**Background**

Restaurants and households want to sit outside on cool evenings and want to see the fire that warms them. We need a free-standing propane patio heater that burns one tall flame in an upright glass tube, with its gas cylinder hidden in a cabinet below. It stands outdoors all season, often on uneven paving. It sells in the middle of the market, so cost matters, but so does its look. Volume is 20,000 a year.

**Goals**

- Give at least 11 kW at the highest setting, and run at least 7 hours at that setting on a full cylinder.
- Show at least 900 mm of the glass tube.
- Throw the heat down on seated guests, with the hot head at least 1.5 m above the ground.
- Let a standing adult see and work the controls.
- Let the user change the cylinder without tools, with no more than 40 N to open the cabinet.

**Constraints**

- Cylinder: 20 lb propane, 310 mm diameter, 460 mm high, 17 kg full, Type 1 outlet. Gas reaches the burner at 2.74 kPa.
- No more than 2.1 m high, 700 mm across and 26 kg without the cylinder.
- Shipped knocked down, with no item longer than 1.25 m.
- Stands on uneven paving without rocking or adjustment.
- Does not topple when tilted 15 degrees with a full cylinder.
- Can be fixed to the ground. Fixed down and without its cylinder, it withstands a 50 N sideways push at 1.7 m.
- No opening in front of the glass passes a 40 mm ball, and whatever guards the glass stands at least 30 mm off it.
- Gas shuts off within 60 seconds if the flame goes out or the heater falls over.
- Leaked propane, which is heavier than air, must drain away: at least 200 cm² of cabinet openings, some at the lowest level.
- Withstands rain and its own heat.

**Design reasoning**

**What the brief comes down to**

The floor carries a 17 kg cylinder, about 170 N. Heater and cylinder together weigh about 40 kg, and one foot may briefly carry all of it (400 N) when the heater is rocked. The 50 N push at 1.7 m is the hard case for the frame. The hot gas sets the materials at the top.

**Standing on paving**

1. **Three legs.** Three feet never rock. A square heater 700 mm across would have a tipping arm of up to 350 mm, against 190 mm here, but four feet rock on uneven paving unless they are adjusted, and it needs a fourth leg, guard and panel. I take three legs and accept the shorter arm. The feet span 636 mm and the legs lean 5.6° inward.

2. **The weight stays low.** The cylinder stands on a 2 mm steel floor 104 mm up. Beside a drain hole, each leg's third of the load gives 57 N × 110 mm / 58 mm³ = 108 N/mm², below soft steel's yield of at least 140 even with the rims left out. With the centre of gravity estimated at 610 mm, it tips at atan(190/610) = 17°.

3. **Ground brackets.** One behind each leg takes an M6 anchor. The push lifts one bracket with (50 N × 1.7 m − 226 N × 0.19 m) / 0.513 m = 82 N.

**Legs that fit the carton**

4. **Split legs.** A one-piece leg would be 1,829 mm long. I cut it into 702 and 1,127 mm. The joint lies just above the middle plate, so that the plate's tabs and the inner splice share screws. Equal halves would put the joint among the guards and save only 17 mm of carton length, since the glass is 1,110 mm.

5. **One aluminium profile for both.** A hollow nose with 1.6 mm walls gives stiffness. Two 2 mm wings carry panels and guards, and the door closes against them. Folded sheet would need a welded seam to close the nose.

**Changing the cylinder**

6. **A door that tilts and lifts off.** A side-hung door would turn about a leaning edge and stay in the way. This one stands on two hooks in the floor, stops at 30° on a lanyard, and lifts off once unclipped. At the cylinder's top the legs are 446 mm apart, for a 310 mm cylinder. Two 1 kg magnets hold the door: 2 × 9.8 N × 552/531 = 20 N at the knob.

7. **Controls under a bay.** The middle plate is cut back 230 mm wide over the knob, so a standing user sees its marks. The control box hangs on four screws and comes out through the door.

8. **Vents.** Each panel and the door has 36 slots of 7 × 42 mm: 108 × 2.83 cm² = 306 cm². Three 60 mm holes drain the floor.

**Flame and glass**

9. **Jet of 2.05 mm.** At 2.74 kPa propane leaves at about 54 m/s: 0.85 × 3.30 mm² × 54 m/s × 86 MJ/m³ = 13 kW, against a nominal 13.5 kW. A full cylinder lasts 9.07 kg × 46.4 MJ/kg / 13 kW = 9 h.

10. **Glass held softly.** The quartz tube, 120 mm across with a 3 mm wall, stands in a silicone ring. Three leaves of spring-hard stainless steel centre its top. There is 73 mm free above it, so heat never clamps it endways.

11. **Exhaust through the emitter.** The drum has 1,080 holes of 3.5 mm, 104 cm² in all, about the tube's bore of 102 cm². A pan closes its lower end round the glass, so most of the gas must heat the drum. An aluminium reflector, about 585 mm wide, turns the radiation down.

**Keeping hands off the glass**

12. **Wire guards.** Perforated sheet would hide the flame. Straight wires at 50 mm pitch leave 47.5 mm openings, which fail the ball. Hairpin loops add a row between them, leaving 22.5 mm between rows. The largest openings are about 33 mm, between the loops' noses, and 34 mm, under each guard.

13. **Hung, then locked.** Six hooks per guard drop into slots in the wings, and one small bracket stops the guard from being lifted.

**Making it at 20,000 a year**

- Legs: extruded, sawn, drilled, slotted and anodised, the upper ones then laser-marked with a warning; even walls and one void.
- Plates, panels, door, restraint, control box, burner bracket: blanked and folded; one thickness each, holes clear of bends, hems on exposed panel edges.
- Splices, tube clips, door hooks, and the guard, ground and emitter brackets: progressive die; simple bends, and 4 mm inside radius on the 0.5 mm spring strip.
- Emitter cap and pan, burner head: drawn, then pierced; rounded corners.
- Emitter drum: perforated flat, rolled and seam-welded; a plain strip beside the seam.
- Reflector: pressed; shallow slopes.
- Guards: wire bent, resistance-welded and chromed; wires cross in layers.
- Feet and control knob: injection moulded with draft. Door knob: die-cast zinc. Seat ring: compression moulded.
- Jet holder: turned brass. Mixing tube: sawn stock. Gas and pilot pipes: bent copper tube.
- Bought: glass, gas valve with flame failure device, jet, pilot, thermocouple, igniter, tilt switch, regulator with hose, magnets, lanyard, belt, fasteners.

**Putting it together**

1. Weld the burner, emitter and guards; build and leak-test the control box.
2. Fit feet, blind nuts and splices to the lower legs; screw these to the floor and middle plate. Add the restraint.
3. Fit magnets, seat ring and cover, then the upper legs and upper plate.
4. Lower the glass in from above; screw the emitter over it and mount the reflector.
5. Hang and lock the guards; screw on the side panels.
6. Through the door opening, fit the control box, hose, cylinder, belt and regulator. Hang the door and clip its lanyard.
7. Only where the heater is anchored, fix the ground brackets to the paving, each on its packing, and screw the legs to them.

**Check against the brief**

- Heat, 11 kW: met by calculation, 13 kW. The mixing tube is only 37 mm long and the ports carry 13,000 W / 404 mm² = 32 W/mm², about three times what is usual for aerated ports. The flame is likely to lift, so the burner head needs more port area and the tube more length, and then a test firing.
- Running time, 7 h: met by calculation, 9 h.
- Glass on show, 900 mm: met, 1,053 mm behind the guards.
- Hot head above 1.5 m: met, 1.77 m. Heat on the seats: to be tested.
- Controls seen and worked standing: seen, met with the door open, through the bay. Worked, not shown: the knob is only 628 mm up, below most adults' knuckles. Reach is to be tested, and if users must stoop, the control box has to move up.
- Cylinder change: met, no tools and about 20 N. The cylinder has about 40 mm of headroom.
- Height, 2.1 m: met, 1,885 mm over the wing nuts.
- Width, 700 mm: met, 636 mm.
- Mass, 26 kg: estimated at 23 kg, to be weighed.
- Longest item, 1.25 m: met, 1,127 mm.
- No rocking: met by three feet, but on rough paving only without the ground brackets. Their soles hang just 1 mm up and can touch a bump, so they come loose in the carton, with their screws and packing, and go on only for anchoring.
- Tilt, 15° with a full cylinder: met by calculation, 17°. With an empty cylinder it is about 15°, with no margin, and with none about 13°. It should be anchored. Where it isn't, the manual tells users to change an empty cylinder at once, and never to leave the heater standing without one.
- Fixing to the ground: met by the three brackets, each with 1 mm of packing under its sole.
- Push when anchored: to be tested. The splices are the weak point. If each leg takes a third as a cantilever, the splice's nut hole just below the joint sees 16.7 N × 1.05 m = 17.5 N·m. On about 120 mm³ that is 146 N/mm², near the yield of soft steel. The splices are therefore of S355MC: 355 / 146 gives a factor of 2.4. Move the heater by its cabinet, without the cylinder.
- 40 mm ball: met, about 34 mm at the worst opening. Fingers still pass and can reach the hot glass, so a lasting warning beside each guard tells users to keep children away. It is laser-marked on the upper leg's flat flank, which is 17 mm wide.
- Guard to glass, 30 mm: met, over 35 mm even with the glass pushed over.
- Gas shut-off, 60 s: to be tested; the valve should need about 30 s.
- Openings, 200 cm²: met, 306 cm² plus the floor's holes.
- Rain and heat: to be tested, above all the seat ring beside the burner and the bare threads of the middle plate's weld nuts. Silicone lasts to about 200 °C; if the ring gets hotter, it needs a heat shield or another material. The nuts should become stainless, like the upper plate's.
- Cost: not costed; to be worked out for 20,000 a year before release.

design.py (build123d, millimetres) builds the pieces and their assembly, and ends with product, the parts list, where each made piece names the folder of its shop programs. Its other words: bodies: what moves as one, the first standing still; joins: how the copies of a body hold; joints: a tree, each at 0 in the pose drawn; after: joints that move first; holds_by: the pair that keeps a setting, or hand, or load; flexible: thin and springy; cables: drawn only; order: each copy with the way it comes from, and how far; show: about six seconds of the product at work; gas: the working gas of a hot-air engine; slings: cloth or cord fast to two bodies; in_place: wound, tied or threaded where it sits; carries: the load of its use; yearly: how many are made in a year; spec: the ratings, loads, sizes and flows of such a product; turn: leaves its place by turning. Part 1 of 2:

FILE: design.py
"""Three-sided pyramid patio heater for propane, 13.5 kW, with a glass flame tube."""
from math import acos, asin, atan, cos, degrees, radians, sin, sqrt, tan

from build123d import *


# Pyramid. On a face, x runs across and heights run up its slope; "inset" is measured from the line where two faces meet.
LEAN = 5.6  # of each leg
FACE_R = 186  # axis to the wings' outer faces, at the floor
THIRDS = (0, 120, 240)
TILT = degrees(atan(tan(radians(LEAN)) / 2))  # of each face
SPLAY = asin(sin(radians(LEAN)) * sqrt(3) / 2)  # of a leg within a face, radians
VEE = acos(sqrt(3) / 2 * cos(radians(TILT)))  # half the angle between a leg's wings, radians

# Legs
WING_ROOT, WING_TIP, WING_HOLES = 37.5, 51, 45.5  # insets
WING_T, LEG_WALL = 2, 1.6
NOSE_R, NOSE_STEP = 15, 3
LEG_BACK = 35  # corner line to the flat back
LEG_START, LEG_JOINT, LEG_END = 10, 712, 1839  # along the leg
FOOT_RIM = 1.8
FOOT_PLUG, FOOT_WALL, FOOT_BARBS, FOOT_GRIP, FOOT_DRAIN = 18, 1.8, 3, 0.4, 4
FOOT_HEEL = 0.7  # the rim at the leg's back, behind the ground bracket
GROUND_SCREW, FLOOR_SCREWS, RESTRAINT_SCREW = 42, (148, 176), 380  # along the leg
GROUND_T, GROUND_GAP, GROUND_SOLE, GROUND_H, ANCHOR_AT, ANCHOR_HOLE = 2, 1, 17, 44, 8, 7  # a bracket behind each leg, for an M6 ground anchor
SPLICE_L, SPLICE_W, SPLICE_H, SPLICE_T = 200, 25, 13, 1.5
SPLICE_SCREWS = (-82, -55, 55, 82)  # from the joint
RIVET_NUT_HOLE, RIVET_NUT_HEAD = 7, 1  # for an M5 blind rivet nut
M3, M4, M5, M8, M3_CLEAR, M4_CLEAR, M5_CLEAR, RIVET_HOLE = 3, 4, 5, 8, 3.2, 4.5, 5.5, 3.1
NUT_HOLE, M4_NUT_HOLE = 6, 5  # under the M5 and M4 weld nuts

# Plates
FLOOR_Z, FLOOR_T, FLOOR_RIM, FLOOR_INSET, FLOOR_TAB = 104, 2, 9, 6, 74  # underside; thick, to bear the cylinder and to serve as ballast
FLOOR_VENT_D, FLOOR_VENT_R = 60, 215
DECK_Z, DECK_T, DECK_RIM, DECK_HOLE, DECK_TAB = 671, 1, 25, 113, 56  # the middle plate
BAY_W, LUG_W, LUG_L, LUG_HOLE = 230, 48, 16, 8  # it is cut back over the controls, but for a lug for the chain's hook
TAB_W, PLATE_PLAY = 22, 0.5  # corner tabs; room between a rim and the wings
COVER_TOP, COVER_R, COVER_CORNER, COVER_T, COVER_HOLE = 690, 110, 208, 0.8, 130
COVER_SKIRT, COVER_SCREW_R = 160, 118
TOP_Z, TOP_T, TOP_RIM, TOP_HOLE = 1743, 1, 21, 129
TOP_LIP = 2.5  # a thinned collar round the hole
TOP_SCREWS = 1757  # up the face

# Door and side panels
PANEL_BOTTOM, PANEL_TOP, PANEL_T = 98, 677, 0.6
PANEL_CLIP = (21, 23)  # lower corners, across and up
LID_ANGLE, LID_R = 75, 112  # the top flange: its bend, and how near the axis it ends
VENT_COUNT, VENT_PITCH, VENT_W, VENT_L, VENT_ROWS = 18, 24.3, 7, 42, (190, 272)
PANEL_SCREWS = (230, 570)
DOOR_DEPTH, DOOR_HEM = 8, 6
KNOB_AT, KNOB_D, KNOB_H, KNOB_FACET = 637, 25, 20, 17
KNOB_RIM, KNOB_THREAD, KNOB_BORE = 9, 10, 16
CHAIN_RIVET_AT = 613
HOOK_X, HOOK_W, HOOK_T, HOOK_INSET = 150, 36, 1.2, 16
TONGUE_W, TONGUE_NECK, TONGUE_L, TONGUE_ANGLE, TONGUE_SLOT = 20, 1.2, 4, 75, (21.4, 3.6)
MAGNET_X, MAGNET_D, MAGNET_H, MAGNET_STUD, MAGNET_AT = 165, 13, 4.5, 10, 658
DOOR_SWING, DOOR_OFF, LOCK_WASHER_T = 30, 48, 1.2  # the chain stops the door; unhooked, it opens further and lifts off
CHAIN_D, CHAIN_SAG, SNAP_D, SNAP_L, SNAP_R = 2, 112, 1.6, 32, 4  # the lanyard; its snap hook's wire and inside

# Cylinder: 20 lb propane, and its restraint
CYLINDER_D, CYLINDER_H, CYLINDER_FOOT, CYLINDER_OUTLET = 310, 460, 200, 405
RESTRAINT_W, RESTRAINT_H, RESTRAINT_T, RESTRAINT_TIP = 44, 250, 2, 28
BELT_W, BELT_T, BELT_AT, BELT_BAR, BELT_SLOT, BUCKLE = 25, 1.2, 230, 14, 4, (49, 31, 8)

# Tube and head
TUBE_D, TUBE_WALL, TUBE_L = 120, 3, 1110
SEAT_H, SEAT_WALL, SEAT_BORE, SEAT_GRIP = 15, 4, 108, 1.25  # the ring is 2 % under the glass
SEAT_NECK, SEAT_GROOVE, SEAT_BARB = DECK_HOLE + 1, DECK_T + 0.3, 1.5
EMITTER_D, EMITTER_Z, EMITTER_TOP, EMITTER_T = 200, 1770, 1860, 0.6
EMITTER_HOLE, EMITTER_COLUMNS, EMITTER_ROWS, EMITTER_ROW_PITCH, EMITTER_MARGIN = 3.5, 90, 12, 5.2, 14
EMITTER_STEP = 360 / (EMITTER_COLUMNS + 4)  # a plain strip stays beside the seam
CAP_SKIRT, CAP_R = 15, 4
CAP_T, HOOD_T = 1, 1.2
PAN_T, PAN_H, PAN_R, PAN_HOLE = 0.6, 12, 3, 133  # the emitter's floor
EMITTER_SCREW_R = 82
STILT_W, STILT_T, STILT_FOOT, STILT_TOP = 18, 1.5, 16, 14  # the emitter brackets
CLIP_W, CLIP_T, CLIP_ROOT, CLIP_END, CLIP_ANGLE, CLIP_PRESS = 16, 0.5, 70, 94, 72, 0.8  # the springs that centre the glass
CLIP_R = 8 * CLIP_T  # inside their bends, which lie along the grain of spring-hard strip
STUD_R, STUD_CLEAR, STUD_NUT, WASHER_T = 75, 6.6, 5.2, 1.6  # M6
HOOD_H, HOOD_FILLET = 40, 5
HOOD_RIM, HOOD_FLAT = (199, 310), (103, 196)  # axis to the sides and to the clipped corners

# Guards
GUARD_BOTTOM, GUARD_INSET, GUARD_MARGIN, GUARD_CORNER = 713, 40.5, 15, 8
ROWS, ROW_PITCH = 41, 25
FRAME_D, BAR_D, WIRE_D, PEG_D = 4.5, 4, 2.5, 3
SET_DOWN = 0.04  # by which crossing wires sink together when welded
GUARD_H = (ROWS - 1) * ROW_PITCH + 2 * GUARD_MARGIN
BAR_ROWS, LOOP_ROWS = (3, 20, 37), range(2, ROWS, 4)
WIRE_ROWS = [row for row in range(0, ROWS, 2) if row not in BAR_ROWS]
BRACE_X, BRACE_R = 93, 5.5  # at its feet; the bend at its top
PEG_R, PEG_DROP, PEG_PLAY, PEG_SLOT = 4.5, 8, 0.6, (5, 17)  # the hooks and their slots in the wings
KEEPER_W, KEEPER_T, KEEPER_R = 30, 1, 12  # the guard bracket
KEEPER_TRAVEL = 3  # in its slot

# Control box and burner
BOX_Z, BOX_W, BOX_FRONT, BOX_BACK, BOX_T = 610, 220, -128, 50, 1
BOX_SCREWS = [(x, y) for x in (-119, 119) for y in (-85, -10)]
GAS_Z = 628  # height of the valve and its pipes
VALVE_X, VALVE_SCREWS, VALVE_OUTLET, VALVE_INLET = 75, 35, 28, 60  # the inlet reaches out of the box, so that both spanners have room
VALVE_HOSE, VALVE_PIPE, VALVE_PILOT, PLUG_END, VALVE_DEPTH = 18, 28, 54, 35, 85  # depths behind the panel
INLET_FLATS, INLET_HEX, INLET_THREAD, INLET_SLOT = 17, 8, 15, (48, 22)
SPINDLE_D, SPINDLE_FLAT, SPINDLE_OUT, VALVE_PUSH = 8, 6.5, 22, 3
OFF, PILOT, LOW, HIGH = 40, 90, 130, 165  # where the pointer stands at off, and the turn from there to each setting
DIAL_D, DIAL_H, DIAL_GAP, DIAL_SEAT = 40, 17, 7.5, 8
DIAL_SCREW_L, DIAL_NUT_Y, DIAL_POCKET = 6, 7, (5.8, 2.7)  # the set screw, and the pocket for its M3 nut
IGNITER_AT, TILT_SWITCH_AT = (-65, 636), (-80, 10)
IGNITER_NECK, BUTTON_PUSH, CONTACT_T, LEAF_ROOM, CELL_D, CELL_L = 14, 3, 0.2, 4, 14.3, 50.3  # an AA cell
PIPE_D, PIPE_WALL, PILOT_PIPE_D, PILOT_PIPE_WALL, PIPE_SOCKET, GAS_WAY = 8, 1, 4, 0.5, 6, 5
HOLDER_D, HOLDER_SPIGOT, HOLDER_SHOULDER, HOLDER_H = 25, 22.6, 24, 32
HOLDER_BORE, HOLDER_SCREW, JET_THREAD, JET_BORE = 16, 8.5, 8, 2.05  # three depths, and the bore of the M8x1 jet
MIXER_WALL, MIXER_PLAY, AIR_HOLE = 1, 0.8, 8
BURNER_Z, BURNER_SPAN, BURNER_LEG, BURNER_T, BURNER_SCREW_X = 673, 76, 26, 1, 47
HEAD_D, HEAD_H, HEAD_R, HEAD_T, PORT_D = 54, 16, 3, 0.8, 3.5
PILOT_Y, PILOT_SPACING, SPARK_GAP = 38, 18, 4

UP, DOWN = (Align.CENTER, Align.CENTER, Align.MIN), (Align.CENTER, Align.CENTER, Align.MAX)
OUTWARD = (Align.CENTER, Align.MIN)
FLIP, FORWARD = Rot(180, 0, 0), Rot(90, 0, 0)
FACE = Pos(0, -FACE_R, 0) * Rot(90 - TILT, 0, 0)  # the front face, z outward
LEG = Pos(0, 2 * FACE_R, 0) * Rot(LEAN, 0, 0)  # the rear corner line, y outward
BOX_FLOOR, DECK_TOP, FLOOR_TOP = BOX_Z + BOX_T, DECK_Z + DECK_T, FLOOR_Z + FLOOR_T
VALVE = Pos(VALVE_X, BOX_FRONT + BOX_T, GAS_Z) * FORWARD
AT_OFF = Rot(0, 0, OFF - 90)  # the spindle and its knob
HOLDER_INLET = Pos(0, -HOLDER_D / 2, GAS_Z - BOX_FLOOR) * Rot(-90, 0, 0)
MIXER_L = BURNER_Z - BOX_FLOOR - HOLDER_SHOULDER - MIXER_PLAY
DIAL_KEY_HOLE = Pos(0, DIAL_D / 2, SPINDLE_OUT - DIAL_GAP - DIAL_SEAT / 2) * Rot(-90, 0, 0)  # in the knob
BAY_Y = BOX_FRONT - 1  # the middle plate's edge over the controls
DRUM_H = EMITTER_TOP - EMITTER_Z - CAP_R - CAP_T
HOOD_Z = EMITTER_TOP + STUD_NUT + WASHER_T  # under its flat


def around(*places):
    """The places, once for each of the three sides."""
    return [Rot(0, 0, angle) * place for angle in THIRDS for place in places]


def half(height, inset):
    """Half the width of a face, between two lines of that inset."""
    return FACE_R * sqrt(3) - height * tan(SPLAY) - inset / cos(SPLAY)


def side_r(z, depth):
    """From the axis to a plane that lies depth behind a face."""
    return FACE_R - z * tan(radians(TILT)) - depth / cos(radians(TILT))


def corner_r(z, depth):
    """From the axis to a plane that lies depth inside a leg's back."""
    return 2 * FACE_R - z * tan(radians(LEAN)) - (LEG_BACK + depth) / cos(radians(LEAN))


def on_wings(height, out=0):
    """The two places on the front face's wings, at that height."""
    return [FACE * Pos(side * half(height, WING_HOLES), height, out) for side in (-1, 1)]


def in_leg(height):
    """The places of on_wings, as the rear leg sees them."""
    left, right = on_wings(height)
    return [LEG.inverse() * Rot(0, 0, 240) * left, LEG.inverse() * Rot(0, 0, 120) * right]


def on_back(along, out=0):
    """A place on a leg's back, in the leg's frame; z points away from it."""
    return Pos(0, -LEG_BACK - out, along) * FORWARD


def row_y(row):
    return GUARD_MARGIN + row * ROW_PITCH


def guard_x(y):
    return half(GUARD_BOTTOM + y, GUARD_INSET)


def three_sided(side, corner):
    """The corners of a triangle with its tips cut off."""
    x = (2 * corner - side) / sqrt(3)
    return [tuple(place.position)[:2] for place in around(Pos(-x, -side), Pos(x, -side))]


def bend(edge, width, t, angle, r):
    """Adds a bend of inside radius r along the x axis of edge (on the underside, y outward), and gives the place beyond it."""
    centre = Pos(0, 0, r + t if angle > 0 else -r)
    section = Face(Wire.make_polygon([(x * width / 2, 0, z) for x, z in ((-1, 0), (1, 0), (1, t), (-1, t))]))
    add(edge * Solid.revolve(section, abs(angle), Axis(centre.position, (angle, 0, 0))))
    return edge * centre * Rot(angle, 0, 0) * centre.inverse()


def flange(edge, width, t, angle, length, corner=0, tip=None, r=None):
    """Adds a bend (of radius t, or r) and a flat of that length, which may narrow to tip; gives the place of its far edge."""
    root, tip = bend(edge, width, t, angle, r or t), tip or width
    with BuildSketch(root) as flat:
        Polygon((-width / 2, 0), (width / 2, 0), (tip / 2, length), (-tip / 2, length), align=None)
        if corner:
            fillet(flat.vertices().group_by(Axis.Y)[-1], corner)
    extrude(flat.sketch, t, dir=Plane(root).z_dir)
    return root * Pos(0, length)


def holes(places, d, depth=3):
    with Locations(*places):
        Cylinder(d / 2, 2 * depth, mode=Mode.SUBTRACT)


def blind_hole(d, depth, place=Pos()):
    """Cuts a drilled hole with its point, along the z axis of place."""
    profile = [(0, 0, 0), (d / 2, 0, 0), (d / 2, 0, depth), (0, 0, depth + 0.3 * d)]
    add(place * Solid.revolve(Face(Wire.make_polygon(profile)), 360, Axis.Z), mode=Mode.SUBTRACT)


def turned(*profile):
    """Adds a body of revolution about z, from its (radius, z) corners."""
    add(Solid.revolve(Face(Wire.make_polygon([(r, 0, z) for r, z in profile])), 360, Axis.Z))


def hexagon(flats, z0, z1):
    with BuildSketch(Plane.XY.offset(z0)) as section:
        RegularPolygon(flats / 2, 6, major_radius=False)
    extrude(section.sketch, z1 - z0)


def route(points, radius):
    with BuildLine() as line:
        FilletPolyline(*points, radius=radius)
    return line.wire()


def wire(path, d, wall=0):
    with BuildPart() as rod:
        with BuildSketch(Plane(path @ 0, z_dir=path % 0)):
            Circle(d / 2)
            if wall:
                Circle(d / 2 - wall, mode=Mode.SUBTRACT)
        sweep(path=path)
    return rod.part


def behind(screws, stack):
    """Where the nuts of these screws bear, beyond a stack of that thickness."""
    return [screw * Pos(0, 0, -stack) * FLIP for screw in screws]


# Where the fasteners sit: under the head, z outward
FLOOR_TAB_SCREWS = around(*[LEG * on_back(along, RIVET_NUT_HEAD + FLOOR_T) for along in FLOOR_SCREWS])
DECK_TAB_SCREWS = around(*[LEG * on_back(LEG_JOINT + along, DECK_T) for along in SPLICE_SCREWS[:2]])
UPPER_LEG_SCREWS = around(*[LEG * on_back(LEG_JOINT + along) for along in SPLICE_SCREWS[2:]])
GROUND_SCREWS = around(LEG * on_back(GROUND_SCREW, RIVET_NUT_HEAD + GROUND_T))
RESTRAINT_SEAT = LEG * on_back(RESTRAINT_SCREW, RIVET_NUT_HEAD + RESTRAINT_T)
RIVET_NUTS = [on_back(along) for along in (GROUND_SCREW, *FLOOR_SCREWS, RESTRAINT_SCREW)]  # in every lower leg, so that the three are alike
COVER_SCREWS = around(Pos(0, -COVER_SCREW_R, DECK_TOP + COVER_T))
DECK_SCREWS = [Pos(x, y, DECK_Z - BOX_T) * FLIP for x, y in BOX_SCREWS]  # from below: the box comes out through the door
MAGNETS = [FACE * Pos(x, MAGNET_AT, -WING_T - PLATE_PLAY) for x in (-MAGNET_X, MAGNET_X)]
KEEPER_SEAT = FACE * Pos(0, TOP_SCREWS, -WING_T)
EMITTER_SCREWS = around(Pos(0, EMITTER_SCREW_R, TOP_Z) * FLIP)
STUDS = around(Pos(0, STUD_R))
BURNER_FEET = [Pos(x, 0, BOX_Z) * FLIP for x in (-BURNER_SCREW_X, BURNER_SCREW_X)]
TOP_RIM_HOLES = around(*on_wings(TOP_SCREWS, -WING_T), KEEPER_SEAT)
GROUND = Pos(0, corner_r(GROUND_GAP + 2 * GROUND_T, RIVET_NUT_HEAD + 2 * GROUND_T), GROUND_GAP)
RESTRAINT = Pos(0, CYLINDER_D / 2 + BELT_T, FLOOR_TOP) * Rot(0, 0, 180) * FORWARD  # behind the cylinder, y up, z toward the rear leg
PIVOT = Vector(0, -side_r(FLOOR_TOP, HOOK_INSET), FLOOR_TOP + HOOK_T * sin(radians(TILT)))  # the door hooks' shoulders on the bottom plate


def on_section(inset, out):
    """A point of the leg's section, from its inset and its height over the right wing's face."""
    return inset * sin(VEE) + out * cos(VEE), out * sin(VEE) - inset * cos(VEE)


def nose(grow, rear=None):
    """The outline of the leg's nose, grown all round, or by rear at its back."""
    x, y = on_section(WING_ROOT + grow, NOSE_STEP + grow)
    back = -LEG_BACK - (rear or grow)
    heel = x - (y - back) / tan(VEE)
    with BuildSketch() as outline:
        Polygon((0, (NOSE_STEP + grow) / sin(VEE)), (-x, y), (-heel, back), (heel, back), (x, y), align=None)
        fillet(outline.vertices().sort_by(Axis.Y)[-1], NOSE_R + grow)
    return outline.face()


def leg_section():
    x, y = on_section(WING_TIP, -WING_T)
    wing = [on_section(WING_ROOT, 0), on_section(WING_TIP, 0), (x, y), (x + (y + LEG_BACK) * tan(VEE), -LEG_BACK)]
    with BuildSketch() as section:
        Polygon(*[(-x, y) for x, y in wing], *wing[::-1], align=None)
        add(nose(0))
        fillet(section.vertices().sort_by(Axis.Y)[:4], 0.6)
        add(nose(-LEG_WALL), mode=Mode.SUBTRACT)
    return section.face()


def lower_leg_holes():
    """(place, diameter) in the leg's frame."""
    return ([(place, RIVET_NUT_HOLE) for place in RIVET_NUTS]
            + [(on_back(LEG_JOINT + along), M5_CLEAR) for along in SPLICE_SCREWS[:2]]
            + [(place, 3.3) for height in PANEL_SCREWS for place in in_leg(height)])


def upper_leg_holes():
    return [(on_back(LEG_JOINT + along), M5_CLEAR) for along in SPLICE_SCREWS[2:]] + [(place, M5_CLEAR) for place in in_leg(TOP_SCREWS)]


def hook_slots():
    """The middles of the slots that the guards hang in, y along the leg; each hook's bend wedges on its slot's lower end."""
    inside = PEG_R - PEG_D / 2
    lift = PEG_SLOT[1] / 2 - (BAR_D + PEG_D) / 2 - PEG_R + sqrt(inside ** 2 - (inside - PEG_PLAY) ** 2)
    return [place * Rot(0, 0, side * degrees(SPLAY)) for row in BAR_ROWS for side, place in zip((-1, 1), in_leg(GUARD_BOTTOM + row_y(row) + lift))]


def make_lower_leg():
    with BuildPart() as leg:
        extrude(Pos(0, 0, LEG_START) * leg_section(), LEG_JOINT - LEG_START, dir=(0, 0, 1))
        for place, d in lower_leg_holes():
            holes([place], d)
    return leg.part


def make_upper_leg():
    with BuildPart() as leg:
        extrude(Pos(0, 0, LEG_JOINT) * leg_section(), LEG_END - LEG_JOINT, dir=(0, 0, 1))
        for place, d in upper_leg_holes():
            holes([place], d)
        with BuildSketch(*hook_slots()):
            SlotOverall(PEG_SLOT[1], PEG_SLOT[0], rotation=90)
        extrude(amount=-WING_T, mode=Mode.SUBTRACT)
    return leg.part


def make_splice():
    with BuildPart() as splice:
        Box(SPLICE_L, SPLICE_W - 4 * SPLICE_T, SPLICE_T, align=UP)
        for turn in (0, 180):
            flange(Rot(0, 0, turn) * Pos(0, SPLICE_W / 2 - 2 * SPLICE_T), SPLICE_L, SPLICE_T, 90, SPLICE_H - 2 * SPLICE_T, corner=6)
        holes([Pos(x, 0) for x in SPLICE_SCREWS], NUT_HOLE)
    return splice.part


def make_foot():
    """A hollow, barbed plug with a drain hole; the leg's end stands on z = 0, and the sole lies flat on the floor."""
    floor = Plane((LEG * Pos(0, 0, LEG_START)).inverse())
    with BuildPart() as foot:
        loft([Pos(0, 0, -LEG_START) * nose(FOOT_RIM - 0.3, FOOT_HEEL - 0.3), nose(FOOT_RIM, FOOT_HEEL)])
        split(bisect_by=floor)
        step = FOOT_PLUG / FOOT_BARBS
        for n in range(FOOT_BARBS):
            loft([Pos(0, 0, n * step) * nose(FOOT_GRIP - LEG_WALL), Pos(0, 0, (n + 1) * step) * nose(-LEG_WALL)])
        loft([Pos(0, 0, -0.3) * nose(-LEG_WALL - FOOT_WALL - 0.3), Pos(0, 0, FOOT_PLUG) * nose(-LEG_WALL - FOOT_WALL + 0.1)], mode=Mode.SUBTRACT)
        loft([Pos(0, 0, -LEG_START) * nose(-1.1), Pos(0, 0, -2.6) * nose(-1.4)], mode=Mode.SUBTRACT)
        for level in (-0.3, -2.6):  # the floors of both hollows
            fillet(foot.edges().filter_by_position(Axis.Z, level - 0.01, level + 0.01), 0.6)
        holes([Pos(0, 10 - LEG_BACK)], FOOT_DRAIN)
    return foot.part


def make_ground_bracket():
    """Its sole is anchored to the ground, and then the leg is screwed to it."""
    with BuildPart() as bracket:
        with BuildSketch() as sole:
            Rectangle(TAB_W, GROUND_SOLE, align=(Align.CENTER, Align.MAX))
            fillet(sole.vertices().group_by(Axis.Y)[0], 8)
        extrude(amount=GROUND_T)
        flange(Pos(), TAB_W, GROUND_T, 90 + LEAN, GROUND_H, corner=5)
        holes([Pos(0, -ANCHOR_AT)], ANCHOR_HOLE)
        holes([GROUND.inverse() * GROUND_SCREWS[0]], M5_CLEAR)
    return bracket.part

def plate(z, t, rim_depth, rim_up, rim, tab_depth=0, tab_up=True, tab=0):
    """Adds a three-sided plate with a rim behind each face and, if tab is given, a tab on each leg's back."""
    side = side_r(z + (2 * t if rim_up else -t), rim_depth + 2 * t)
    corner = corner_r(z + (2 * t if tab_up else -t), tab_depth + 2 * t)
    extrude(Face(Wire.make_polygon(three_sided(side, corner))), t, dir=(0, 0, 1))
    width = 2 * (2 * corner - side) / sqrt(3) - (6 if tab else 0)
    for edge in around(Rot(0, 0, 180) * Pos(0, side)):
        flange(edge, width, t, TILT + (90 if rim_up else -90), rim, corner=2, tip=width - 2 * rim * tan(SPLAY))
    for edge in around(Pos(0, corner)) if tab else ():
        flange(edge, TAB_W, t, LEAN + (90 if tab_up else -90), tab, corner=5)


def make_bottom_plate():
    """Nothing stands on it in front of the restraint: the cylinder slides in."""
    here = Pos(0, 0, -FLOOR_Z)
    with BuildPart() as floor:
        plate(FLOOR_Z, FLOOR_T, FLOOR_INSET, False, FLOOR_RIM, RIVET_NUT_HEAD, True, FLOOR_TAB)
        holes([here * place for place in FLOOR_TAB_SCREWS], M5_CLEAR)
        holes(around(Pos(0, FLOOR_VENT_R)), FLOOR_VENT_D)
        with BuildSketch():
            with Locations(*[(x, PIVOT.Y + 1) for x in (-HOOK_X, HOOK_X)]):
                RectangleRounded(*TONGUE_SLOT, 0.4)
            with Locations((0, RESTRAINT.position.Y + RESTRAINT_T / 2)):
                RectangleRounded(RESTRAINT_TIP + 2, RESTRAINT_T + 1.2, 0.5)
        extrude(amount=FLOOR_T, mode=Mode.SUBTRACT)
    return floor.part


def make_middle_plate():
    """The bay in its front edge lets a standing user see the knob and its marks."""
    here, front = Pos(0, 0, -DECK_Z), -FACE_R
    lug = [(-LUG_W / 2, BAY_Y), (-LUG_HOLE, BAY_Y - LUG_L), (LUG_HOLE, BAY_Y - LUG_L), (LUG_W / 2, BAY_Y)]
    with BuildPart() as deck:
        plate(DECK_Z, DECK_T, WING_T + PLATE_PLAY, False, DECK_RIM, 0, False, DECK_TAB)
        with BuildSketch() as bay:
            Polygon((-BAY_W / 2, front), (BAY_W / 2, front), (BAY_W / 2, BAY_Y), *lug[::-1], (-BAY_W / 2, BAY_Y), align=None)
            fillet(bay.vertices(), 5)
        extrude(amount=2 * DECK_RIM, both=True, mode=Mode.SUBTRACT)
        fillet([edge for edge in deck.edges() if abs(abs(edge.center().X) - BAY_W / 2) < 0.01 and edge.center().Z < -DECK_RIM], 5)
        holes([Pos()], DECK_HOLE)
        holes([Pos(0, BAY_Y - LUG_L / 2)], LUG_HOLE)
        holes([here * place for place in DECK_TAB_SCREWS], M5_CLEAR)
        holes([here * place for place in COVER_SCREWS + DECK_SCREWS], NUT_HOLE)
        holes([here * place for place in MAGNETS], M3_CLEAR)
    return deck.part


def make_upper_plate():
    here = Pos(0, 0, -TOP_Z)
    with BuildPart() as top:
        plate(TOP_Z, TOP_T, WING_T, True, TOP_RIM)
        Cylinder((TOP_HOLE + TOP_T) / 2, TOP_T + TOP_LIP, align=UP)
        holes([Pos()], TOP_HOLE, TOP_T + TOP_LIP)
        holes([here * place for place in TOP_RIM_HOLES], NUT_HOLE)
        holes([here * place for place in EMITTER_SCREWS], M4_CLEAR)
    return top.part


def make_plate_cover():
    t = COVER_T
    with BuildPart() as cover:
        extrude(Face(Wire.make_polygon(three_sided(COVER_R - 2 * t, COVER_CORNER))), t, dir=(0, 0, 1))
        for edge in around(Rot(0, 0, 180) * Pos(0, COVER_R - 2 * t)):
            skirt = flange(edge, COVER_SKIRT, t, -90, COVER_TOP - DECK_TOP - 4 * t)
            flange(skirt, COVER_SKIRT, t, 90, 14, corner=3)
        holes([Pos()], COVER_HOLE)
        holes([Pos(0, 0, t - COVER_TOP) * place for place in COVER_SCREWS], M5_CLEAR)
    return cover.part


def panel(inset, out):
    """Adds a cabinet panel in the face's coordinates, its inner face on z = 0; gives the ends of its right edge."""
    top, knee = PANEL_TOP - PANEL_T, PANEL_BOTTOM + PANEL_CLIP[1]
    edge = [(half(knee, WING_ROOT) - PANEL_CLIP[0], PANEL_BOTTOM), (half(knee, inset), knee), (half(top, inset), top)]
    with BuildSketch() as blank:
        Polygon(*edge, *[(-x, y) for x, y in edge[::-1]], align=None)
        with Locations(*[(0, y) for y in VENT_ROWS]), GridLocations(VENT_PITCH, 0, VENT_COUNT, 1):
            SlotOverall(VENT_L, VENT_W, rotation=90, mode=Mode.SUBTRACT)
    extrude(blank.sketch, PANEL_T)
    reach = (side_r(top, -out) - LID_R) / sin(radians(LID_ANGLE + TILT))
    width = 2 * LID_R * sqrt(3) - 8
    lid = flange(Pos(0, top), 2 * half(top, WING_TIP + 2.5), PANEL_T, -LID_ANGLE, reach - 2 * PANEL_T, tip=width)
    flange(lid, width, PANEL_T, -180, DOOR_HEM, corner=2)
    flange(Pos(0, PANEL_BOTTOM) * Rot(0, 0, 180), 2 * edge[0][0] - 8, PANEL_T, -180, DOOR_HEM, corner=2)
    return Vector(edge[1]), Vector(edge[2])


def make_side_panel():
    with BuildPart() as side:
        panel(WING_ROOT + 1, 0)
        holes([FACE.inverse() * place for height in PANEL_SCREWS for place in on_wings(height)], M5_CLEAR)  # wide, for the frame's tolerance
    return side.part


def make_door():
    with BuildPart() as door:
        low, high = panel(WING_ROOT + 1.5 + 2 * PANEL_T, DOOR_DEPTH - PANEL_T)
        middle, length = (low + high) / 2, (high - low).length - 6
        for side in (-1, 1):  # the side flanges lie on the wings
            edge = Pos(side * middle.X, middle.Y) * Rot(0, 0, side * (degrees(SPLAY) - 90))
            flange(edge, length, PANEL_T, -90, DOOR_DEPTH - 2 * PANEL_T, corner=2, tip=length - 12)
        holes([Pos(0, KNOB_AT)], M5_CLEAR)
        holes([Pos(0, CHAIN_RIVET_AT)], RIVET_HOLE)
    return door.part


def make_door_hook():
    """A joggled strip that stands on its shoulders, y = 0. Its tongue hooks under the bottom plate, and draws out of the slot only well beyond the chain's stop."""
    step = HOOK_INSET + DOOR_DEPTH - PANEL_T
    with BuildPart() as hook:
        Box(HOOK_W, 12, HOOK_T, align=(*OUTWARD, Align.MIN))
        Box(TONGUE_W, TONGUE_NECK, HOOK_T, align=(Align.CENTER, Align.MAX, Align.MIN))
        flange(Pos(0, -TONGUE_NECK) * Rot(0, 0, 180), TONGUE_W, HOOK_T, TONGUE_ANGLE, TONGUE_L, corner=3)
        web = flange(Pos(0, 12), HOOK_W, HOOK_T, 90, step - 3 * HOOK_T)
        flange(web, HOOK_W, HOOK_T, -90, 22, corner=4)
    return hook.part


def make_door_knob(tapped=True):
    """A faceted head, hollow behind, on a stem that bears on the door at z = 0."""
    r, rim = KNOB_D / 2, KNOB_RIM
    with BuildPart() as knob:
        turned((0, rim), (r, rim), (r - 0.2, KNOB_H), (0, KNOB_H))
        with BuildSketch(Plane.XY.offset(rim)):
            RegularPolygon(KNOB_FACET / 2 + KNOB_H - rim, 6, major_radius=False, rotation=30)
        extrude(amount=KNOB_H - rim, taper=45, mode=Mode.INTERSECT)
        with Locations((0, 0, rim)):
            Cone(r - 1.8, r - 4, 8, align=UP, mode=Mode.SUBTRACT)
        Cone(4.8, 5.3, rim + 8, align=UP)
        fillet(knob.faces().filter_by(Plane.XY).sort_by(Axis.Z)[-2].edges(), 1)
        Cone(2, 1.5, KNOB_BORE, align=UP, mode=Mode.SUBTRACT)  # cored
        if tapped:
            holes([Pos()], M5, KNOB_THREAD)
            blind_hole(4.2, KNOB_BORE)
    return knob.part


def make_restraint():
    """The cylinder is slid against it and belted to it. Its tip stands in the bottom plate, and its arm is screwed to the rear leg."""
    t, waist = RESTRAINT_T, BELT_AT - BELT_W
    side = [(RESTRAINT_TIP / 2, -2 * FLOOR_T), (RESTRAINT_W / 2, waist), (RESTRAINT_W / 2, RESTRAINT_H)]
    reach = corner_r(FLOOR_TOP + RESTRAINT_H + 3 * t, RIVET_NUT_HEAD + 2 * t) - RESTRAINT.position.Y - 2 * t
    with BuildPart() as bracket:
        with BuildSketch() as post:
            Polygon(*side, *[(-x, y) for x, y in side[::-1]], align=None)
            fillet(post.vertices().group_by(Axis.Y)[0], 3)
            with Locations((0, BELT_AT)), GridLocations(BELT_BAR + BELT_SLOT, 0, 2, 1):
                RectangleRounded(BELT_SLOT, BELT_W + 2, 1, mode=Mode.SUBTRACT)
        extrude(amount=t)
        arm = flange(Pos(0, RESTRAINT_H), RESTRAINT_W, t, 90, reach, tip=RESTRAINT_TIP)
        flange(arm, RESTRAINT_TIP, t, -90 - LEAN, 24, corner=5)
        holes([RESTRAINT.inverse() * RESTRAINT_SEAT], M5_CLEAR)
    return bracket.part


def make_seat_ring():
    """It grips the glass, and its barb catches under the middle plate."""
    r, outside, bore, hole, neck = TUBE_D / 2 - SEAT_GRIP, TUBE_D / 2 + SEAT_WALL, SEAT_BORE / 2, DECK_HOLE / 2, SEAT_NECK / 2
    with BuildPart() as ring:
        turned((bore, -4), (hole - 0.5, -4), (hole + SEAT_BARB, -SEAT_GROOVE), (neck, -SEAT_GROOVE), (neck, 0),
               (outside, 0), (outside, SEAT_H), (r + 2, SEAT_H), (r, SEAT_H - 3), (r, SEAT_WALL), (bore, SEAT_WALL))
    return ring.part


def emitter_holes():
    """(angle from the seam, height) of each perforation."""
    return [((2.25 + column + row % 2 / 2) * EMITTER_STEP, EMITTER_MARGIN + row * EMITTER_ROW_PITCH) for row in range(EMITTER_ROWS) for column in range(EMITTER_COLUMNS)]


def make_emitter_drum():
    r = EMITTER_D / 2
    with BuildPart() as drum:
        Cylinder(r, DRUM_H, align=UP)
        Cylinder(r - EMITTER_T, DRUM_H, align=UP, mode=Mode.SUBTRACT)
        holes([Rot(0, 0, angle) * Pos(r, 0, z) * Rot(0, 90, 0) for angle, z in emitter_holes()], EMITTER_HOLE, 1)
    return drum.part


def dome(d, height, r):
    """A cylinder that hangs from z = 0, its upper edge rounded."""
    with BuildPart() as body:
        Cylinder(d / 2, height, align=DOWN)
        fillet(body.edges().group_by(Axis.Z)[-1], r)
    return body.part


def make_emitter_cap():
    with BuildPart() as cap:
        add(dome(EMITTER_D + 2 * CAP_T, CAP_SKIRT, CAP_R + CAP_T))
        add(Pos(0, 0, -CAP_T) * dome(EMITTER_D, CAP_SKIRT, CAP_R), mode=Mode.SUBTRACT)
        holes(STUDS, STUD_CLEAR)
    return cap.part


def make_emitter_pan():
    """Shuts the drum's lower end round the glass, so that the flue gas leaves by the perforations; it is fitted skirt up."""
    d = EMITTER_D - 2 * EMITTER_T
    with BuildPart() as pan:
        add(dome(d, PAN_H, PAN_R + PAN_T))
        add(Pos(0, 0, -PAN_T) * dome(d - 2 * PAN_T, PAN_H, PAN_R), mode=Mode.SUBTRACT)
        holes([Pos()], PAN_HOLE)
    return pan.part


def make_emitter_bracket():
    """A Z that carries the emitter's pan over the upper plate's rim; its screw is at the origin."""
    t = STILT_T
    with BuildPart() as bracket:
        with BuildSketch() as foot:
            Rectangle(STILT_W, STILT_FOOT)
            fillet(foot.vertices().group_by(Axis.Y)[0], 2)
        extrude(amount=t)
        web = flange(Pos(0, STILT_FOOT / 2), STILT_W, t, 90, EMITTER_Z - TOP_Z - TOP_T - CLIP_T - 4 * t)
        flange(web, STILT_W, t, -90, STILT_TOP, corner=2)
        holes([Pos()], M4_NUT_HOLE)
    return bracket.part


def make_tube_clip():
    """A leaf that presses on the glass. It slopes away above and below its knee, so that the tube enters from either side."""
    t = CLIP_T
    with BuildPart() as clip:
        with BuildSketch() as foot:
            with Locations((0, CLIP_ROOT)):
                Rectangle(CLIP_W, CLIP_END - CLIP_ROOT, align=OUTWARD)
            fillet(foot.vertices().group_by(Axis.Y)[-1], 2)
        extrude(amount=t)
        leaf = (CLIP_ROOT - TUBE_D / 2 - CLIP_R - t + CLIP_PRESS) / cos(radians(CLIP_ANGLE))
        knee = flange(Pos(0, CLIP_ROOT) * Rot(0, 0, 180), CLIP_W, t, CLIP_ANGLE, leaf, r=CLIP_R)
        flange(knee, CLIP_W, t, 45, 6, corner=2, r=CLIP_R)
        holes([Pos(0, EMITTER_SCREW_R)], M4_CLEAR)
    return clip.part


def hood(grow, depth):
    """The room under the reflector, grown by a thickness; it hangs from z = 0."""
    with BuildPart() as body:
        with Locations((0, 0, grow)):
            Box(1500, 1500, depth + grow, align=DOWN)
        for turn, flat, rim in zip((180, 0), HOOD_FLAT, HOOD_RIM):
            for facet in around(Rot(0, 0, turn) * Pos(0, flat) * Rot(-degrees(atan(HOOD_H / (rim - flat))), 0, 0)):
                split(bisect_by=Plane(facet).offset(grow), keep=Keep.BOTTOM)
        fillet(body.edges().filter_by_position(Axis.Z, 1 - depth, grow + 1), HOOD_FILLET + grow)
    return body.part


def make_reflector():
    with BuildPart() as reflector:
        add(hood(HOOD_T, HOOD_H + 5))
        add(hood(0, HOOD_H + 6), mode=Mode.SUBTRACT)
        with BuildSketch() as rim:
            Polygon(*three_sided(*HOOD_RIM), align=None)
            fillet(rim.vertices(), HOOD_FILLET)
        extrude(amount=2 * HOOD_H, both=True, mode=Mode.INTERSECT)
        holes(STUDS, STUD_CLEAR)
    return reflector.part


# A guard's wires lie in three layers: cross wires and bars, frame and brace, loops.
def guard_frame_path():
    """Its ends are butt-welded at the top; the weld is drawn as a hairline gap."""
    low, high = guard_x(0), guard_x(GUARD_H)
    return route([(0.1, GUARD_H), (high, GUARD_H), (low, 0), (-low, 0), (-high, GUARD_H), (-0.1, GUARD_H)], GUARD_CORNER)


def guard_brace_path():
    foot, centre = Vector(BRACE_X, FRAME_D / 2 + 0.2), Vector(0, GUARD_H - FRAME_D - BRACE_R)
    knee = centre + (foot - centre).normalized().rotate(Axis.Z, degrees(acos(BRACE_R / (foot - centre).length))) * BRACE_R
    top = Edge.make_three_point_arc(knee, centre + (0, BRACE_R), (-knee.X, knee.Y))
    return Wire([Edge.make_line(foot, knee), top, Edge.make_line(top @ 1, (-foot.X, foot.Y))])


def guard_wire_path(row):
    x = guard_x(row_y(row)) + 1.5
    return Wire.make_polygon([(-x, 0), (x, 0)], close=False)


def guard_loop_path(row):
    x = WIRE_D / 2 + ROW_PITCH
    low, high = (guard_x(row_y(row + step)) + 1.5 for step in (-1, 1))
    nose_arc = Edge.make_three_point_arc((x, -ROW_PITCH), (WIRE_D / 2, 0), (x, ROW_PITCH))
    return Wire([Edge.make_line((low, -ROW_PITCH), nose_arc @ 0), nose_arc, Edge.make_line(nose_arc @ 1, (high, ROW_PITCH))])


def guard_hook_path():
    tail = -WING_T - PEG_D / 2 - PEG_PLAY
    return route([(0, 0, BAR_D + FRAME_D), (0, 0, tail), (0, -PEG_R - PEG_DROP, tail)], PEG_R)


def make_guard_frame():
    return wire(guard_frame_path(), FRAME_D)


def make_guard_brace():
    return wire(guard_brace_path(), FRAME_D)


def make_guard_wire(row):
    return wire(guard_wire_path(row), WIRE_D)


def make_guard_bar(row):
    return wire(guard_wire_path(row), BAR_D)


def make_guard_loop(row):
    return wire(guard_loop_path(row), WIRE_D)


def make_guard_hook():
    return wire(guard_hook_path(), PEG_D)


def make_guard_bracket():
    """Its screw is at the origin. It is slid down onto the guard's top wire, and reaches down in front of it."""
    t = KEEPER_T
    drop = TOP_SCREWS - GUARD_BOTTOM - GUARD_H - FRAME_D / 2 - 2 * t
    with BuildPart() as bracket:
        with BuildSketch() as flat:
            Polygon((-KEEPER_W / 2, -drop), (KEEPER_W / 2, -drop), (KEEPER_R - 1, KEEPER_R + 1), (1 - KEEPER_R, KEEPER_R + 1), align=None)
            fillet(flat.vertices().group_by(Axis.Y)[-1], KEEPER_R - 1)
            SlotOverall(M5_CLEAR + KEEPER_TRAVEL, M5_CLEAR, rotation=90, mode=Mode.SUBTRACT)
        extrude(amount=t)
        step = flange(Pos(0, -drop) * Rot(0, 0, 180), KEEPER_W, t, 90, WING_T + BAR_D + FRAME_D - 3 * t + 0.7)
        flange(step, KEEPER_W, t, -90, 7, corner=3)
    return bracket.part


def make_control_box():
    t, here = BOX_T, Pos(0, 0, -BOX_Z)
    width, front, height = BOX_W - 4 * t, BOX_FRONT + 2 * t, DECK_Z - BOX_Z
    with BuildPart() as box:
        with Locations((0, front)):
            Box(width, BOX_BACK - front, t, align=(*OUTWARD, Align.MIN))
        flange(Pos(0, front) * Rot(0, 0, 180), width - 4, t, 90, height - 3 * t, corner=3)
        for side in (-1, 1):
            wall = flange(Pos(side * width / 2, (front + 2 + BOX_BACK) / 2) * Rot(0, 0, -90 * side), BOX_BACK - front - 2, t, 90, height - 4 * t)
            flange(wall, BOX_BACK - front - 2, t, -90, 17, corner=3)
        holes([here * place for place in DECK_SCREWS + BURNER_FEET] + [Pos(), Pos(TILT_SWITCH_AT)], M5_CLEAR)
        holes([here * VALVE], SPINDLE_D + 4)
        holes([here * VALVE * Pos(x * VALVE_SCREWS / 2, 0) for x in (-1, 1)], M4_CLEAR)
        holes([here * Pos(IGNITER_AT[0], BOX_FRONT, IGNITER_AT[1]) * FORWARD], 18.3)
        with BuildSketch(Plane.YZ.offset(BOX_W / 2)):  # for the valve's inlet, long enough to draw the spindle out
            with Locations((BOX_FRONT + t + VALVE_HOSE + (INLET_SLOT[0] - INLET_SLOT[1]) / 2, GAS_Z - BOX_Z)):
                SlotOverall(*INLET_SLOT)
        extrude(amount=-t, mode=Mode.SUBTRACT)
        with BuildSketch(here * VALVE):  # the marks, each of its own size
            for turn, length, wide in ((0, 8, 4), (PILOT, 4, 3), (LOW, 5, 2), (HIGH, 8, 2)):
                with PolarLocations(DIAL_D / 2 + 4 + length / 2, 1, OFF + turn):
                    SlotOverall(length, wide)
        extrude(amount=t, mode=Mode.SUBTRACT)
    return box.part

def make_control_knob(drilled=True):
    r, boss = DIAL_D / 2, SPINDLE_OUT - DIAL_GAP - DIAL_SEAT
    with BuildPart() as knob:
        Cone(r, r - 1, DIAL_H, align=UP)
        fillet(knob.edges().group_by(Axis.Z)[-1], 3)
        with PolarLocations(r - 0.9, 8, 22.5):  # grip ribs
            Cone(1.8, 1.2, DIAL_H - 4, align=UP)
        with Locations((0, r / 2 - 1, DIAL_H)):  # pointer
            Box(2, r - 6, 1, align=UP)
        Cone(r - 2, r - 2.9, DIAL_H - 2, align=UP, mode=Mode.SUBTRACT)
        with Locations((0, 0, boss)):
            Cone(SPINDLE_D / 2 + 1.8, SPINDLE_D / 2 + 2, DIAL_H - 2 - boss, align=UP)
        fillet(knob.edges().filter_by_position(Axis.Z, DIAL_H - 2.01, DIAL_H - 1.99), 0.8)
        with BuildSketch(Plane.XY.offset(boss)):  # the set screw's boss
            Rectangle(DIAL_POCKET[0] + 3.4, DIAL_NUT_Y + 2, align=OUTWARD)
        extrude(amount=DIAL_H - 2 - boss, taper=-1)
        with Locations((0, DIAL_NUT_Y, boss)):
            Box(*DIAL_POCKET, DIAL_SEAT, align=(Align.CENTER, Align.MAX, Align.MIN), mode=Mode.SUBTRACT)
        with BuildSketch(Plane.XY.offset(boss)):  # slides on the spindle; the flat carries the torque
            Circle(SPINDLE_D / 2 + 0.1)
            split(bisect_by=Plane.XZ.offset(SPINDLE_D / 2 - SPINDLE_FLAT - 0.1))
        extrude(amount=DIAL_SEAT, mode=Mode.SUBTRACT)
        if drilled:  # through the skirt, for the screw and its key
            holes([DIAL_KEY_HOLE], M3_CLEAR, r)
    return knob.part


def make_jet_holder():
    r, spigot = HOLDER_D / 2, HOLDER_SPIGOT / 2
    with BuildPart() as holder:
        turned((0, 0), (r, 0), (r, HOLDER_SHOULDER), (spigot, HOLDER_SHOULDER), (spigot, HOLDER_H - 1), (spigot - 1, HOLDER_H), (0, HOLDER_H))
        holes([Pos(0, 0, HOLDER_H)], M8, JET_THREAD)
        blind_hole(7, HOLDER_BORE, Pos(0, 0, HOLDER_H) * FLIP)
        holes([Pos()], M5, HOLDER_SCREW)
        blind_hole(4.2, HOLDER_SCREW + 2)
        blind_hole(PIPE_D + 0.1, PIPE_SOCKET, HOLDER_INLET)
        blind_hole(GAS_WAY, r, HOLDER_INLET)
    return holder.part


def gas_pipe_path():
    start, y = VALVE_X - VALVE_OUTLET + PIPE_SOCKET, BOX_FRONT + BOX_T + VALVE_PIPE
    return route([(start, y), (0, y), (0, PIPE_SOCKET - HOLDER_D / 2)], 2 * PIPE_D)


def pilot_pipe_path():
    start, y, x = VALVE_X - VALVE_OUTLET + PIPE_SOCKET, BOX_FRONT + BOX_T + VALVE_PILOT, HOLDER_D
    corners = (start, y, 0), (x, y, 0), (x, PILOT_Y, 0), (0, PILOT_Y, 0), (0, PILOT_Y, BURNER_Z - GAS_Z - 15 + PIPE_SOCKET)
    return route(corners, 2 * PILOT_PIPE_D)


def make_gas_pipe():
    return wire(gas_pipe_path(), PIPE_D, PIPE_WALL)


def make_pilot_pipe():
    return wire(pilot_pipe_path(), PILOT_PIPE_D, PILOT_PIPE_WALL)


AIR_HOLES = [Rot(0, 0, angle) * Pos(HOLDER_D / 2, 0, 18) * Rot(0, 90, 0) for angle in range(45, 360, 90)]
PORTS = [*PolarLocations(9, 8).locations, *PolarLocations(14.5, 14).locations, *PolarLocations(20, 20).locations]


def make_mixing_tube():
    with BuildPart() as tube:
        Cylinder(HOLDER_D / 2, MIXER_L, align=UP)
        Cylinder(HOLDER_D / 2 - MIXER_WALL, MIXER_L, align=UP, mode=Mode.SUBTRACT)
        holes(AIR_HOLES, AIR_HOLE)
    return tube.part


def make_burner_bracket():
    t = BURNER_T
    with BuildPart() as bracket:
        with BuildSketch():
            with Locations((0, -HEAD_D / 2 - 4)):
                RectangleRounded(HEAD_D + 8, HEAD_D / 2 + PILOT_Y + 13, 14, align=OUTWARD)
            Rectangle(BURNER_SPAN - 4 * t, BURNER_LEG)
        extrude(amount=t)
        for side in (-1, 1):
            leg = flange(Rot(0, 0, 90 * side) * Pos(0, BURNER_SPAN / 2 - 2 * t), BURNER_LEG, t, -90, BURNER_Z - BOX_FLOOR - 3 * t)
            flange(leg, BURNER_LEG, t, 90, 16, corner=4)
        holes([Pos(0, 0, -BURNER_Z) * place for place in BURNER_FEET], NUT_HOLE)
        holes([Pos()], HOLDER_D - 2 * MIXER_WALL)
        holes([Pos(0, PILOT_Y), Pos(PILOT_SPACING, PILOT_Y)], 8.3)
        holes([Pos(-PILOT_SPACING, PILOT_Y)], 6.3)
    return bracket.part


def make_burner_head():
    with BuildPart() as head:
        add(dome(HEAD_D, HEAD_H, HEAD_R + HEAD_T))
        add(Pos(0, 0, -HEAD_T) * dome(HEAD_D - 2 * HEAD_T, HEAD_H, HEAD_R), mode=Mode.SUBTRACT)
        holes(PORTS, PORT_D)
    return head.part


# Bought parts
def make_glass_tube():
    with BuildPart() as tube:
        Cylinder(TUBE_D / 2, TUBE_L, align=UP)
        Cylinder(TUBE_D / 2 - TUBE_WALL, TUBE_L, align=UP, mode=Mode.SUBTRACT)
    return tube.part


def make_valve_body():
    """Front plate on z = 0; the inlet, a 3/8 in flare with a 5/8-18 UNF thread, points to +x."""
    with BuildPart() as body:
        turned((0, 0), (13, 0), (13, -VALVE_PILOT - 8), (10, -VALVE_PILOT - 8), (10, 7 - VALVE_DEPTH), (6.5, 7 - VALVE_DEPTH), (6.5, -VALVE_DEPTH), (4, -VALVE_DEPTH), (4, 7 - VALVE_DEPTH), (0, 7 - VALVE_DEPTH))
        with BuildSketch():
            SlotOverall(VALVE_SCREWS + 10, 10)
        extrude(amount=-5)
        with BuildSketch(Pos(VALVE_INLET - INLET_THREAD, 0, -VALVE_HOSE) * Rot(0, -90, 0)):  # for the spanner that holds against the hose's
            RegularPolygon(INLET_FLATS / 2, 6, major_radius=False)
        extrude(amount=INLET_HEX)
        ports = ((VALVE_HOSE, 90, 15.9, VALVE_INLET, 5, 5), (VALVE_PIPE, -90, 12, VALVE_OUTLET, 5, PIPE_D), (VALVE_PILOT, -90, 8, VALVE_OUTLET, 2, PILOT_PIPE_D))
        for depth, way, thread, length, bore, socket in ports:
            with Locations(Pos(0, 0, -depth) * Rot(0, way, 0)):
                Cylinder(thread / 2, length, align=UP)
                Cylinder(bore / 2, length, align=UP, mode=Mode.SUBTRACT)
                with Locations((0, 0, length)):
                    Cylinder(socket / 2, PIPE_SOCKET, align=DOWN, mode=Mode.SUBTRACT)
        with Locations((0, 0, -4)):  # the plug's seat, and the pilot's way behind it
            Cylinder(7.02, PLUG_END - 4, align=DOWN, mode=Mode.SUBTRACT)
            Cylinder(1.5, VALVE_PILOT - 2, align=DOWN, mode=Mode.SUBTRACT)
        holes([Pos()], SPINDLE_D + 0.2, 5)
        holes([Pos(x * VALVE_SCREWS / 2, 0) for x in (-1, 1)], 4, 5)
    return body.part


def make_valve_plug():
    """Its bore ends at the pilot's way. A slot feeds the bore from the pilot setting on; the hole to the burner begins to open just before low."""
    socket, bore = SPINDLE_D / 2 + 0.05, GAS_WAY / 2
    with BuildPart() as plug:
        turned((socket, -4), (7, -4), (7, -PLUG_END), (bore, -PLUG_END), (bore, bore - VALVE_HOSE), (0, bore - VALVE_HOSE), (0, -8.5 - VALVE_PUSH), (socket, -8.5 - VALVE_PUSH))
        with BuildSketch(Plane.XY.offset(-VALVE_HOSE)):
            Polygon((0, 0), *[Vector(15, 0).rotate(Axis.Z, -turn) for turn in (HIGH + 20, PILOT - 20)], align=None)
        extrude(amount=bore, both=True, mode=Mode.SUBTRACT)
        holes([Rot(0, 0, 180 - HIGH) * Pos(4, 0, -VALVE_PIPE) * Rot(0, 90, 0)], GAS_WAY, 4)
    return plug.part


def make_valve_spindle():
    with BuildPart() as spindle:
        turned((0, -8), (SPINDLE_D / 2, -8), (SPINDLE_D / 2, SPINDLE_OUT - 0.5), (SPINDLE_D / 2 - 0.5, SPINDLE_OUT), (0, SPINDLE_OUT))
        with Locations((0, SPINDLE_FLAT - SPINDLE_D / 2, SPINDLE_OUT)):
            Box(SPINDLE_D, SPINDLE_D, 13, align=(*OUTWARD, Align.MAX), mode=Mode.SUBTRACT)
    return spindle.part


def make_union_nut(thread, pipe):
    """With its olive; z = 0 is the end of the thread that it is screwed on."""
    with BuildPart() as nut:
        hexagon(thread + 2.5, -6, 4)
        Cylinder(thread / 2, 6, align=DOWN, mode=Mode.SUBTRACT)
        holes([Pos()], pipe, 5)
    return nut.part


def make_hose_nut():
    with BuildPart() as nut:
        hexagon(19, -10, 6)
        Cylinder(8, 26, align=UP)  # the ferrule
        Cylinder(15.9 / 2, 10, align=DOWN, mode=Mode.SUBTRACT)
        holes([Pos()], 5, 26)
    return nut.part


def make_jet():
    with BuildPart() as jet:
        turned((0, -6), (4, -6), (4, 4.5), (3, 6.5), (0, 6.5))
        hexagon(10, 0, 4.5)
        blind_hole(4, 8.5, Pos(0, 0, -6))
        holes([Pos()], JET_BORE, 7)
    return jet.part


def make_pilot():
    with BuildPart() as pilot:
        turned((0, -16), (4, -16), (4, 18), (5, 19), (5, 29), (0, 29))
        hexagon(12, 0, 4)
        blind_hole(2, 40, Pos(0, 0, -16))
        holes([Pos(0, 0, -16)], PILOT_PIPE_D, PIPE_SOCKET)
        holes([Rot(0, 0, turn) * Pos(0, -3, 24) * FORWARD for turn in (0, -90, 90)], 3)  # toward the burner, the thermocouple and the electrode
        holes([Pos(0, 0, 8) * FORWARD], 2, 5)  # air
    return pilot.part


def make_thermocouple():
    with BuildPart() as probe:
        turned((0, -14), (3, -14), (3, 16), (1.5, 20), (1.5, 28), (0, 29))
        hexagon(9, 0, 3)
    return probe.part


def make_thermocouple_nut():
    with BuildPart() as nut:
        Cylinder(4, 7, align=DOWN)
        hexagon(9, 0, 5)
    return nut.part


def make_electrode():
    """The ceramic in its threaded bush."""
    with BuildPart() as electrode:
        turned((0.75, -20), (2.5, -20), (2.5, -10), (4, -10), (4, 4), (2.5, 4), (2.5, 15), (0.75, 15))
        hexagon(12, 0, 4)
        holes([Pos()], 1.5, 5)
    return electrode.part


def make_electrode_wire():
    tip = PILOT_SPACING - 5 - SPARK_GAP  # over the pilot's port
    return wire(route([(0, 0, -28), (0, 0, 26), (-tip, 0, 26)], 2), 1.5)


def make_igniter():
    """The cell goes in through the neck."""
    with BuildPart() as igniter:
        turned((0, -8), (9, -8), (9, IGNITER_NECK), (0, IGNITER_NECK))
        with Locations((0, 0, -BOX_T)):
            Box(32, 28, 46, align=DOWN)
        holes([Pos(0, 0, IGNITER_NECK)], CELL_D + 0.6, CELL_L + LEAF_ROOM)
        with Locations((-8, 0, -46), (8, 0, -46)):  # high voltage and earth
            Cylinder(1.2, 8, align=DOWN)
    return igniter.part


def make_igniter_nut():
    with BuildPart() as nut:
        turned((9, 0), (13, 0), (12.5, 6), (9, 6))
    return nut.part


def make_cell():
    with BuildPart() as cell:
        Cylinder(CELL_D / 2, CELL_L - 1.2, align=UP)
        Cylinder(2.55, CELL_L, align=UP)
    return cell.part


def make_igniter_contact():
    """A folded leaf that presses on the cell's negative end."""
    with BuildPart() as leaf:
        Box(6, 10, CONTACT_T, align=UP)
        flange(Pos(0, 5), 6, CONTACT_T, 155, 9)
    return leaf.part


def make_cap_contact():
    with BuildPart() as contact:
        Cylinder(9, CONTACT_T, align=UP)
    return contact.part


def make_igniter_cap():
    """Screws on the neck, whose end is z = 0."""
    with BuildPart() as cap:
        turned((9, -7), (11.5, -7), (11, 10), (6.1, 10), (6.1, CONTACT_T), (9, CONTACT_T))
    return cap.part


def make_igniter_button():
    """Pushed in, it closes on the cap's contact."""
    with BuildPart() as button:
        add(Pos(0, 0, CONTACT_T + BUTTON_PUSH + 13) * dome(12, 13, 1.5))
    return button.part


def make_tilt_switch():
    with BuildPart() as switch:
        turned((M5 / 2, 0), (11, 0), (11, 30), (0, 30), (0, 9), (M5 / 2, 9))
        with Locations((-5, 0, 30), (5, 0, 30)):
            Box(0.8, 6.3, 8, align=UP)
    return switch.part
